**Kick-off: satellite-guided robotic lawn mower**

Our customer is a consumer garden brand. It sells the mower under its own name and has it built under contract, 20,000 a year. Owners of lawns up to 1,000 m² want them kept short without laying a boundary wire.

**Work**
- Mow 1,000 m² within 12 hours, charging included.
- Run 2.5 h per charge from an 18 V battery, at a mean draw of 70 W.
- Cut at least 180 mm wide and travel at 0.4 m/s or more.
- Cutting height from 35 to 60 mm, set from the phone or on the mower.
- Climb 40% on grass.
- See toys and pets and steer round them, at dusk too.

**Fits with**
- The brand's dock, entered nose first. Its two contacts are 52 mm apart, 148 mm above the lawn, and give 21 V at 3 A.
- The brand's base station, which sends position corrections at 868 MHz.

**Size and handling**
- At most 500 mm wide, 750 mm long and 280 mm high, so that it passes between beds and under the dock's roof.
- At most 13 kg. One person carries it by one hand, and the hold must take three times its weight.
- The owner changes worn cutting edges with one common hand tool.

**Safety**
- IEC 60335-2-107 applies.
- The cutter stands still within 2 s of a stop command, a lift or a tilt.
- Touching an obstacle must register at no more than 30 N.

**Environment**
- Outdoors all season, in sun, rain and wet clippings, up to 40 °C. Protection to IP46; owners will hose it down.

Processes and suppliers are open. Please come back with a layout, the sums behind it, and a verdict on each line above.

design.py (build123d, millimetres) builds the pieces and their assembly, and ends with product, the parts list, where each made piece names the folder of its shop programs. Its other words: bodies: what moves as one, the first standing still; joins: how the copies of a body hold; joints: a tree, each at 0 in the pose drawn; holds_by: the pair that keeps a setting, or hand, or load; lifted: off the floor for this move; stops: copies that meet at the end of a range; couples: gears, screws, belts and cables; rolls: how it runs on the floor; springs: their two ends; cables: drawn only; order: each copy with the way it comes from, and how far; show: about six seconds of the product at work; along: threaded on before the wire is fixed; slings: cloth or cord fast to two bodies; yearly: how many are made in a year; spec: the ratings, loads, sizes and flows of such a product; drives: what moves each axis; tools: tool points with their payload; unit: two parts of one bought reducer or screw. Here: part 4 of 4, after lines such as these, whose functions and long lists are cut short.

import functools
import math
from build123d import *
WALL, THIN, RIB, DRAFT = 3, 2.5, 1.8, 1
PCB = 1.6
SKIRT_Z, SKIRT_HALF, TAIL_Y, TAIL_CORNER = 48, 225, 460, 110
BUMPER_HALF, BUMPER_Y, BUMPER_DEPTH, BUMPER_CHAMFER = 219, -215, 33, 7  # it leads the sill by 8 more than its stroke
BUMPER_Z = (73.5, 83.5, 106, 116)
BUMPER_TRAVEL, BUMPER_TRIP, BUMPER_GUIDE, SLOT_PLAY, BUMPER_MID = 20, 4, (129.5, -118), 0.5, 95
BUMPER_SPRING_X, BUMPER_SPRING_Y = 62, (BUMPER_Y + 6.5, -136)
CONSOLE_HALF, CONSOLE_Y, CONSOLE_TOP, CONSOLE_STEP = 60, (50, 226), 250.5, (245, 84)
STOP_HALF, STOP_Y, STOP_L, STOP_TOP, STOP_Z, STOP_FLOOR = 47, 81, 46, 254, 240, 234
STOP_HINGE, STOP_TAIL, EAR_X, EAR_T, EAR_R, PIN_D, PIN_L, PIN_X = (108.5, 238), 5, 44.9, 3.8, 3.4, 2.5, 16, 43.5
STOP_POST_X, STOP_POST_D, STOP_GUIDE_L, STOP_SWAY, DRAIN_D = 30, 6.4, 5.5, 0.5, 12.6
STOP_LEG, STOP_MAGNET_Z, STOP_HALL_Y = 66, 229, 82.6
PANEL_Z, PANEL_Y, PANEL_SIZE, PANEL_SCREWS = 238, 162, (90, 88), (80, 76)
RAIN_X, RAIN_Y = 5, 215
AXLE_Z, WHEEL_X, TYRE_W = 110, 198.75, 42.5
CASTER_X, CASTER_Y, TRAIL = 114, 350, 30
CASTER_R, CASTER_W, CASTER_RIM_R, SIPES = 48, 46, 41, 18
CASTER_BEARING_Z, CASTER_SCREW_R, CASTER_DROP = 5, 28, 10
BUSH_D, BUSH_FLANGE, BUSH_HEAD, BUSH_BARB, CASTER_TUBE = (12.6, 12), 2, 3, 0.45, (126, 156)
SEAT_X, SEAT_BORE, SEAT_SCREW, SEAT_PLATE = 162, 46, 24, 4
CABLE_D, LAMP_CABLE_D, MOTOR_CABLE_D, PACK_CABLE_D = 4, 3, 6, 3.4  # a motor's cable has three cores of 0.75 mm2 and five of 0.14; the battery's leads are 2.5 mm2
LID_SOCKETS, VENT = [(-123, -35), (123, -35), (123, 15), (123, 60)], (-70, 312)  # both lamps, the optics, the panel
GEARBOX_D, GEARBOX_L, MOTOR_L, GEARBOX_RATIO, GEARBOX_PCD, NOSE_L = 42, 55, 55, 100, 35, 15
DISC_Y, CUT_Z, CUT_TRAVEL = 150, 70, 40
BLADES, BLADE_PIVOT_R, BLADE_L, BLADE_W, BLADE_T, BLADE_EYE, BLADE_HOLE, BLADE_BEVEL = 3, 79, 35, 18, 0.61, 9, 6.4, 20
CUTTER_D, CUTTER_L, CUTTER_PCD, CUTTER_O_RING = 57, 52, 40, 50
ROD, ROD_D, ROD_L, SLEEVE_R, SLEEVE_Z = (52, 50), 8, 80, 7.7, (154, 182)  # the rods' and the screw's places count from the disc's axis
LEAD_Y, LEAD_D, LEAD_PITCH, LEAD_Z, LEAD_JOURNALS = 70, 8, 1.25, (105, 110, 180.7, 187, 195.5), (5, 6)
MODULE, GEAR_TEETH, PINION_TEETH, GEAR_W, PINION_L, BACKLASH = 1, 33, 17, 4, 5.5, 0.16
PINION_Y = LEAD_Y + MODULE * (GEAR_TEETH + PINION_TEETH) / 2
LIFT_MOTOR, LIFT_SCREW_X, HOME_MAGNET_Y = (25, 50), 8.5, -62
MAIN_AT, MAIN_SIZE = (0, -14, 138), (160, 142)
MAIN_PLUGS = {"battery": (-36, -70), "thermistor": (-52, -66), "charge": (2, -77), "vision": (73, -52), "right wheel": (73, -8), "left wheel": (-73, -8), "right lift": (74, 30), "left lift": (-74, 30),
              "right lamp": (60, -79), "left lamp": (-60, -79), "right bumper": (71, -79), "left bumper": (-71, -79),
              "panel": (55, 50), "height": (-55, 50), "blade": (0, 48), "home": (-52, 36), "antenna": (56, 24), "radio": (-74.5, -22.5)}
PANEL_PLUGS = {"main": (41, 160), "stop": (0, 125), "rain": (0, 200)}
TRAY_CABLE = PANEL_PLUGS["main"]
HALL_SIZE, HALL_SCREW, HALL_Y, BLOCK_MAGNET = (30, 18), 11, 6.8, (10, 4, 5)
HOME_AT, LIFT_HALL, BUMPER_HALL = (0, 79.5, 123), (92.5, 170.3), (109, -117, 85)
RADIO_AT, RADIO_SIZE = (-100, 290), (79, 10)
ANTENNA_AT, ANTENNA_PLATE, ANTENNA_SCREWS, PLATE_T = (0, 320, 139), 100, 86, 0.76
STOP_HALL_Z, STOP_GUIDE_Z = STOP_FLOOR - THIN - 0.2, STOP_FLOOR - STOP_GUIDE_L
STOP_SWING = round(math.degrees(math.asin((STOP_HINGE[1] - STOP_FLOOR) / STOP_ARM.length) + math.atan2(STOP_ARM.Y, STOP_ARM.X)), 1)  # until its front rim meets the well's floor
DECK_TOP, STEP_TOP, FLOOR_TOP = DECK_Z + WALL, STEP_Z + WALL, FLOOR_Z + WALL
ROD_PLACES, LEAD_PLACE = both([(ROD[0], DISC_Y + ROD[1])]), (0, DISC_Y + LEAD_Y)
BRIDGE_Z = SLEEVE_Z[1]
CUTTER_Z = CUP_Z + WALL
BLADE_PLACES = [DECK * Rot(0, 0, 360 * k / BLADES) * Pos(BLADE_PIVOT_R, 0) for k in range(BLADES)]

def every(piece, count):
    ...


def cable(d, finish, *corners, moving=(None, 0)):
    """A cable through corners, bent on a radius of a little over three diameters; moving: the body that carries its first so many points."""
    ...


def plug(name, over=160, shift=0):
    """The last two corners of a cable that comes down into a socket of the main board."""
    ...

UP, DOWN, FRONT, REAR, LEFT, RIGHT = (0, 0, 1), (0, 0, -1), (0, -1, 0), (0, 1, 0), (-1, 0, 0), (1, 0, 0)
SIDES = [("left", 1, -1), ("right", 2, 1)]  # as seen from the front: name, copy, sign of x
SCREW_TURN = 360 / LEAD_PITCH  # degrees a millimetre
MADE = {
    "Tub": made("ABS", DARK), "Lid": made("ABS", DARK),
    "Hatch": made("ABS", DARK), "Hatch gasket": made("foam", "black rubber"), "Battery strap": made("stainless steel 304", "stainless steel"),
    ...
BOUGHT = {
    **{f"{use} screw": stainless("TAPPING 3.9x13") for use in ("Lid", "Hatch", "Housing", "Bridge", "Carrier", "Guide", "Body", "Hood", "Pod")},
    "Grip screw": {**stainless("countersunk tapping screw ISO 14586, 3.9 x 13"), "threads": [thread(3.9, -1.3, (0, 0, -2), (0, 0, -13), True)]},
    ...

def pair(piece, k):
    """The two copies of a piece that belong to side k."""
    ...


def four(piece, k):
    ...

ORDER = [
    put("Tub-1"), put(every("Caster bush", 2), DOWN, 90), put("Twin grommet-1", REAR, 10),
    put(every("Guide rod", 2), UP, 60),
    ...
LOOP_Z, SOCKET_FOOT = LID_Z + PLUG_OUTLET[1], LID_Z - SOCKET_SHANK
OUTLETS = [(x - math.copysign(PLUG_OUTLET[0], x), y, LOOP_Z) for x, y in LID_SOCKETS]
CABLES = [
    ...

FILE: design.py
    cable(MOTOR_CABLE_D, "black rubber", (0, DISC_Y, CUTTER_Z + CUTTER_L), (0, DISC_Y, 198), *plug("blade", 198), moving=("deck", 2)),
    cable(CABLE_D, "grey plastic", (-LIFT_MOTOR[0] / 2 + 0.3, DISC_Y + PINION_Y, 137), (-35, DISC_Y + PINION_Y, 137), (-45, 263, 137), (-78, 263, 137), (-78, 180, 137), (-70, 100, 160), *plug("height")),
    cable(CABLE_D, "grey plastic", *[(x, y, HOME_AT[2] + 3.7) for x, y in ((0, HOME_AT[1] - HALL_SIZE[1] / 2), (0, 34), (-84, 34))], (-84, 34, 165), *plug("home", 165)),
    *[cable(CABLE_D, "grey plastic", *[(sign * x, CASTER_Y, LIFT_HALL[1] + 3.7) for x in (LIFT_HALL[0] - HALL_SIZE[1] / 2, 68)], *[(sign * x, y, 160) for x, y in ((46, CASTER_Y), (46, 322), (94, 262), (94, 80))],
            *plug(f"{side} lift")) for side, _, sign in SIDES],
    cable(2, "black rubber", (30, ANTENNA_AT[1], 146), (60, ANTENNA_AT[1], 146), (84, 262, 150), (84, 100, 153), (72, 60, 153), (*MAIN_PLUGS["antenna"], 153), (*MAIN_PLUGS["antenna"], MAIN_AT[2] + PCB + 1.2)),
    cable(1.2, "black rubber", (*RADIO_AT, STEP_TOP + 1), (*RADIO_AT, 150), (-104, -10, 150), (*MAIN_PLUGS["radio"], 150), (*MAIN_PLUGS["radio"], MAIN_AT[2] + PCB + 1.2)),
    cable(CABLE_D, "black rubber", (*TRAY_CABLE, PANEL_Z - 4), (*TRAY_CABLE, 200), (130, TRAY_CABLE[1], 200), (130, 90, LOOP_Z), (45, 90, LOOP_Z), (45, OUTLETS[3][1], LOOP_Z), OUTLETS[3]),
    cable(CABLE_D, "grey plastic", (*LID_SOCKETS[3], SOCKET_FOOT), *[(x, y, 138) for x, y in (LID_SOCKETS[3], (136, 140), (106, 140), (106, 80), (MAIN_PLUGS["panel"][0], 80))], (MAIN_PLUGS["panel"][0], 80, 165), *plug("panel", 165)),
    *[cable(1, "grey plastic", (x, STOP_HALL_Y + HALL_SIZE[1] / 2, STOP_HALL_Z - 3.7), (x, PANEL_PLUGS["stop"][1], STOP_HALL_Z - 4.5), (x, PANEL_PLUGS["stop"][1], PANEL_Z - 4)) for x in (-1.9, -0.6, 0.6, 1.9)],
    *[cable(1.2, "grey plastic", (side * RAIN_X, RAIN_Y, CONSOLE_TOP - 9), (side * RAIN_X, RAIN_Y, 228), (side * 0.7, PANEL_PLUGS["rain"][1], 228), (side * 0.7, PANEL_PLUGS["rain"][1], PANEL_Z - 4)) for side in (-1, 1)],
]

LOCKED = [
    *[(f"{screw}-{k}", f"{seat}-{k}") for screw, seat, count in (("Wheel screw", "Gearbox output", 2), ("Collar screw", "Collar", 6), ("Blade screw", "Blade insert", BLADES), ("Rod screw", "Guide rod", 2)) for k in range(1, count + 1)],
    *[(copy, seat) for screw, count, seat in (("Hub screw", 1, "Blade motor rotor-1"), ("Disc screw", 3, "Disc hub-1"), ("Shield screw", 4, "Blade motor stator-1"), ("Rim screw", 4, "Motor flange-1"),
                                                 ("Height motor screw", 2, "Height motor-1"), ("Optics screw", 2, "Optical module-1")) for copy in every(screw, count)],
    *[(copy, f"Gearbox housing-{k}") for k in (1, 2) for copy in four("Gearbox screw", k)],
]

product = {
    "name": "Satellite-guided robotic lawn mower",
    "yearly": 20000,
    "pieces": {**{name: {"folder": name.lower().replace(" ", "_"), **piece} for name, piece in MADE.items()}, **BOUGHT},
    "bodies": {
        "chassis": ["Tub-1"],
        **{f"{side} wheel": [f"{piece}-{k}" for piece in ("Wheel hub", "Tyre", "Wheel trim", "Wheel washer", "Wheel screw", "Gearbox output", "Axle bearing inner ring")] for side, k, _ in SIDES},
        **{f"{side} rotor": [f"Wheel motor rotor-{k}"] for side, k, _ in SIDES},
        **{f"{side} caster": [f"{piece}-{k}" for piece in ("Caster stem", "Lift magnet", "Caster spacer", "Caster nut")] + pair("Caster bearing inner ring", k)
           + [f"{piece}-{n}" for piece in ("Collar", "Collar screw") for n in range(3 * k - 2, 3 * k + 1)] for side, k, _ in SIDES},
        **{f"{side} caster wheel": [f"Caster tyre-{k}", *pair("Caster half", k), *pair("Caster bearing outer ring", k), *four("Caster screw", k)] for side, k, _ in SIDES},
        "deck": ["Motor cup-1", "Blade motor stator-1", "Motor flange-1", "Shield-1", "Lead nut-1", "Home magnet-1", "Motor O-ring-1", *every("Shield screw", 4), *every("Rim screw", 4)],
        "disc": ["Blade motor rotor-1", "Disc hub-1", "Hub washer-1", "Hub screw-1", "Disc-1", *every("Disc screw", 3), *every("Blade insert", BLADES), *every("Blade screw", BLADES)],
        **{f"blade {k}": [f"Blade-{k}"] for k in range(1, BLADES + 1)},
        "lead screw": ["Lead screw-1", "Gear-1", "Gear retainer-1", "Screw bearing inner ring-1"],
        "pinion": ["Pinion-1", "Pinion retainer-1", "Height motor shaft-1"],
        "bumper": ["Bumper-1", *every("Bumper magnet", 2)],
        "stop button": ["Stop button-1", "Stop magnet-1", *every("Stop washer", 2), *every("Stop screw", 2)],
    },
    "joins": [
        # The seats of the casters' and the lead screw's bearings are left as moulded, and some will be a slip fit; each bearing is shut in both ways and carries about 20 N
        *[[copy, "Tub-1", "press"] for copy in (*every("Caster cap", 2), *every("Guide rod", 2), "Screw bearing outer ring-1")],
        *[[f"{piece}-{k}", f"{seat}-{k}", how] for k in (1, 2) for piece, seat, how in (
            ("Axle bearing outer ring", "Axle housing", "press"), ("Axle bearing inner ring", "Gearbox output", "press"), ("Shaft seal", "Axle housing", "press"),
            ("Wheel hub", "Gearbox output", "press"), ("Tyre", "Wheel hub", "overmould"), ("Wheel trim", "Wheel hub", "snap"), ("Lift magnet", "Caster stem", "glue"))],
        *[[f"Caster bearing outer ring-{k}", f"Caster half-{k}", "press"] for k in range(1, 5)],
        *[[copy, "Tub-1", "snap"] for copy in every("Caster bush", 2)], ["Vent-1", "Lid-1", "snap"],
        ["Lead nut-1", "Motor cup-1", "press"], *[[copy, "Disc-1", "press"] for copy in every("Blade insert", BLADES)],  # pressed in hot, so that the nylon flows into their knurls
        ["Screw bush-1", "Bridge-1", "press"], ["Screw bearing inner ring-1", "Lead screw-1", "press"],
        ["Gear-1", "Lead screw-1", "press"], ["Gear retainer-1", "Lead screw-1", "clamp"], ["Pinion-1", "Height motor shaft-1", "press"], ["Pinion retainer-1", "Height motor shaft-1", "clamp"],
        ["Home magnet-1", "Motor cup-1", "glue"], ["Stop magnet-1", "Stop button-1", "glue"],
        *[[copy, "Bumper-1", "press"] for copy in every("Bumper magnet", 2)], *[[copy, "Console-1", "press"] for copy in every("Hinge pin", 2)],
        *[[f"Lamp cover-{k}", f"{side.title()} lens-1", "glue"] for side, k, _ in SIDES], ["Optics gasket-1", "Optical module-1", "glue"],
        *[[copy, "Console-1", "glue"] for copy in ("Keypad-1", "Display glass-1", *every("Rain electrode", 2))],
        ["Left lens-1", "Body-1", "glue"], ["Right lens-1", "Body-1", "glue"], ["Window frame-1", "Sensor pod-1", "glue"], ["Sensor window-1", "Window frame-1", "glue"],
        ["Antenna-1", "Ground plate-1", "glue"], ["Radio antenna-1", "Tub-1", "glue"], ["Battery pad-1", "Battery-1", "glue"],
        ["Display-1", "Panel board-1", "glue"],  # foam tape, and its four pins soldered
        *[[copy, seat, "glue"] for copy, seat in LOCKED],  # a medium threadlocker, which a key undoes
    ],
    "joints": [
        *[joint for side, _, sign in SIDES for joint in (
            {"name": f"{side} wheel", "type": "hinge", "on": "chassis", "moves": f"{side} wheel", "at": [sign * WHEEL_X, 0, AXLE_Z], "axis": RIGHT},
            {"name": f"{side} rotor", "type": "hinge", "on": "chassis", "moves": f"{side} rotor", "at": [sign * (SEAT_X - GEARBOX_L - MOTOR_L / 2), 0, AXLE_Z], "axis": RIGHT},
            {"name": f"{side} caster", "type": "turn-slide", "on": "chassis", "moves": f"{side} caster", "at": [sign * CASTER_X, CASTER_Y, sum(CASTER_TUBE) / 2], "axis": UP, "range": [-CASTER_DROP, 0], "holds_by": "load",
             "lifted": True},
            {"name": f"{side} caster wheel", "type": "hinge", "on": f"{side} caster", "moves": f"{side} caster wheel", "at": [sign * CASTER_X, CASTER_Y + TRAIL, CASTER_R], "axis": RIGHT})],
        {"name": "cutting height", "type": "slide", "on": "chassis", "moves": "deck", "at": [0, DISC_Y + ROD[1], sum(SLEEVE_Z) / 2], "axis": UP, "range": [-CUT_TRAVEL, 0]},
        {"name": "lead screw", "type": "hinge", "on": "chassis", "moves": "lead screw", "at": [*LEAD_PLACE, LEAD_Z[1]], "axis": UP},
        {"name": "pinion", "type": "hinge", "on": "chassis", "moves": "pinion", "at": [0, DISC_Y + PINION_Y, BRIDGE_Z], "axis": UP},
        {"name": "disc", "type": "hinge", "on": "deck", "moves": "disc", "at": [0, DISC_Y, CUTTER_Z], "axis": UP},
        *[{"name": f"blade {k}", "type": "hinge", "on": "disc", "moves": f"blade {k}", "at": [place.position.X, place.position.Y, CUT_Z], "axis": UP} for k, place in enumerate(BLADE_PLACES, 1)],
        {"name": "bumper", "type": "slide", "on": "chassis", "moves": "bumper", "at": [0, BUMPER_GUIDE[1], BUMPER_Z[0] + 1.5], "axis": REAR, "range": [0, BUMPER_TRAVEL]},
        {"name": "stop button", "type": "hinge", "on": "chassis", "moves": "stop button", "at": [0, *STOP_HINGE], "axis": RIGHT, "range": [0, STOP_SWING]},
    ],
    "stops": [
        {"joint": "cutting height", "at": 0, "between": ["Motor cup-1", "Bridge-1"]}, {"joint": "cutting height", "at": -CUT_TRAVEL, "between": ["Motor cup-1", "Tub-1"]},
        {"joint": "bumper", "at": 0, "between": ["Bumper-1", "Bumper guide-1"]}, {"joint": "bumper", "at": BUMPER_TRAVEL, "between": ["Bumper-1", "Tub-1"]},
        {"joint": "stop button", "at": 0, "between": ["Stop washer-1", "Console-1"]}, {"joint": "stop button", "at": STOP_SWING, "between": ["Stop button-1", "Console-1"]},
        *[stop for side, k, _ in SIDES for stop in ({"joint": f"{side} caster.slide", "at": 0, "between": [f"Collar-{3 * k - 1}", f"Caster bush-{k}"]},
                                                    {"joint": f"{side} caster.slide", "at": -CASTER_DROP, "between": [f"Lift magnet-{k}", f"Caster bush-{k}"]})],
    ],
    "couples": [
        *[{"follows": f"{side} rotor", "drive": f"{side} wheel", "ratio": GEARBOX_RATIO, "between": [f"Wheel motor rotor-{k}", f"Gearbox output-{k}"], "unit": True} for side, k, _ in SIDES],
        {"follows": "lead screw", "drive": "cutting height", "ratio": -SCREW_TURN, "between": ["Lead screw-1", "Lead nut-1"]},
        {"follows": "pinion", "drive": "lead screw", "ratio": -GEAR_TEETH / PINION_TEETH, "between": ["Pinion-1", "Gear-1"]},
    ],
    "drives": [
        *[{"joint": f"{side} wheel", "by": [f"Wheel motor stator-{k}", f"Wheel motor rotor-{k}"], "rated": 4.5, "peak": 9, "speed": 260} for side, k, _ in SIDES],
        {"joint": "disc", "by": ["Blade motor stator-1", "Blade motor rotor-1"], "rated": 0.25, "peak": 0.37, "speed": 18000},
        {"joint": "cutting height", "by": ["Height motor-1", "Height motor shaft-1"], "rated": 100, "peak": 200, "speed": 3.2},
    ],
    "tools": [{"on": "Disc-1", "at": [0, DISC_Y, CUT_Z], "payload_kg": 0}],
    "rolls": {"along": FRONT, "wheels": [[f"{side} {wheel}", f"{tyre_name}-{k}"] for side, k, _ in SIDES for wheel, tyre_name in (("wheel", "Tyre"), ("caster wheel", "Caster tyre"))]},
    "springs": [
        *[{"copy": f"Bumper spring-{k}", "from": ["chassis", [sign * BUMPER_SPRING_X, BUMPER_SPRING_Y[1], BUMPER_MID]], "to": ["bumper", [sign * BUMPER_SPRING_X, BUMPER_SPRING_Y[0], BUMPER_MID]]} for _, k, sign in SIDES],
        *[{"copy": f"Stop spring-{k}", "from": ["chassis", [sign * STOP_POST_X, STOP_Y, STOP_FLOOR]], "to": ["stop button", [sign * STOP_POST_X, STOP_Y, STOP_TOP - THIN]]} for _, k, sign in SIDES],
    ],
    "slings": [["Bellows-1", "chassis", "deck"]],  # a rubber boot, clamped to both, that folds and never comes taut
    "cables": CABLES,
    "order": ORDER,
    "show": [
        {"move": {"cutting height": -35}, "seconds": 1.2},
        {"light": True, "move": {"disc": -720}, "seconds": 0.6},
        {"move": {"roll": 450, "disc": -3600}, "seconds": 2.2, "steady": True},
        {"move": {"bumper": BUMPER_TRAVEL, "disc": -3960}, "seconds": 0.3},
        {"move": {"roll": 300, "bumper": 0, "left caster.turn": 180, "right caster.turn": -180, "disc": -5040}, "seconds": 1.1},
        {"move": {"stop button": STOP_SWING, "disc": -5400}, "seconds": 0.4},
        {"move": {"stop button": 0, "cutting height": 0}, "seconds": 0.8},
    ],
    "spec": {"size": [2 * SKIRT_HALF, TAIL_Y - BUMPER_Y, STOP_TOP], "grams": 11500, "volts": 18, "watts": 70, "ip": 46, "run_hours": 2.5},
}
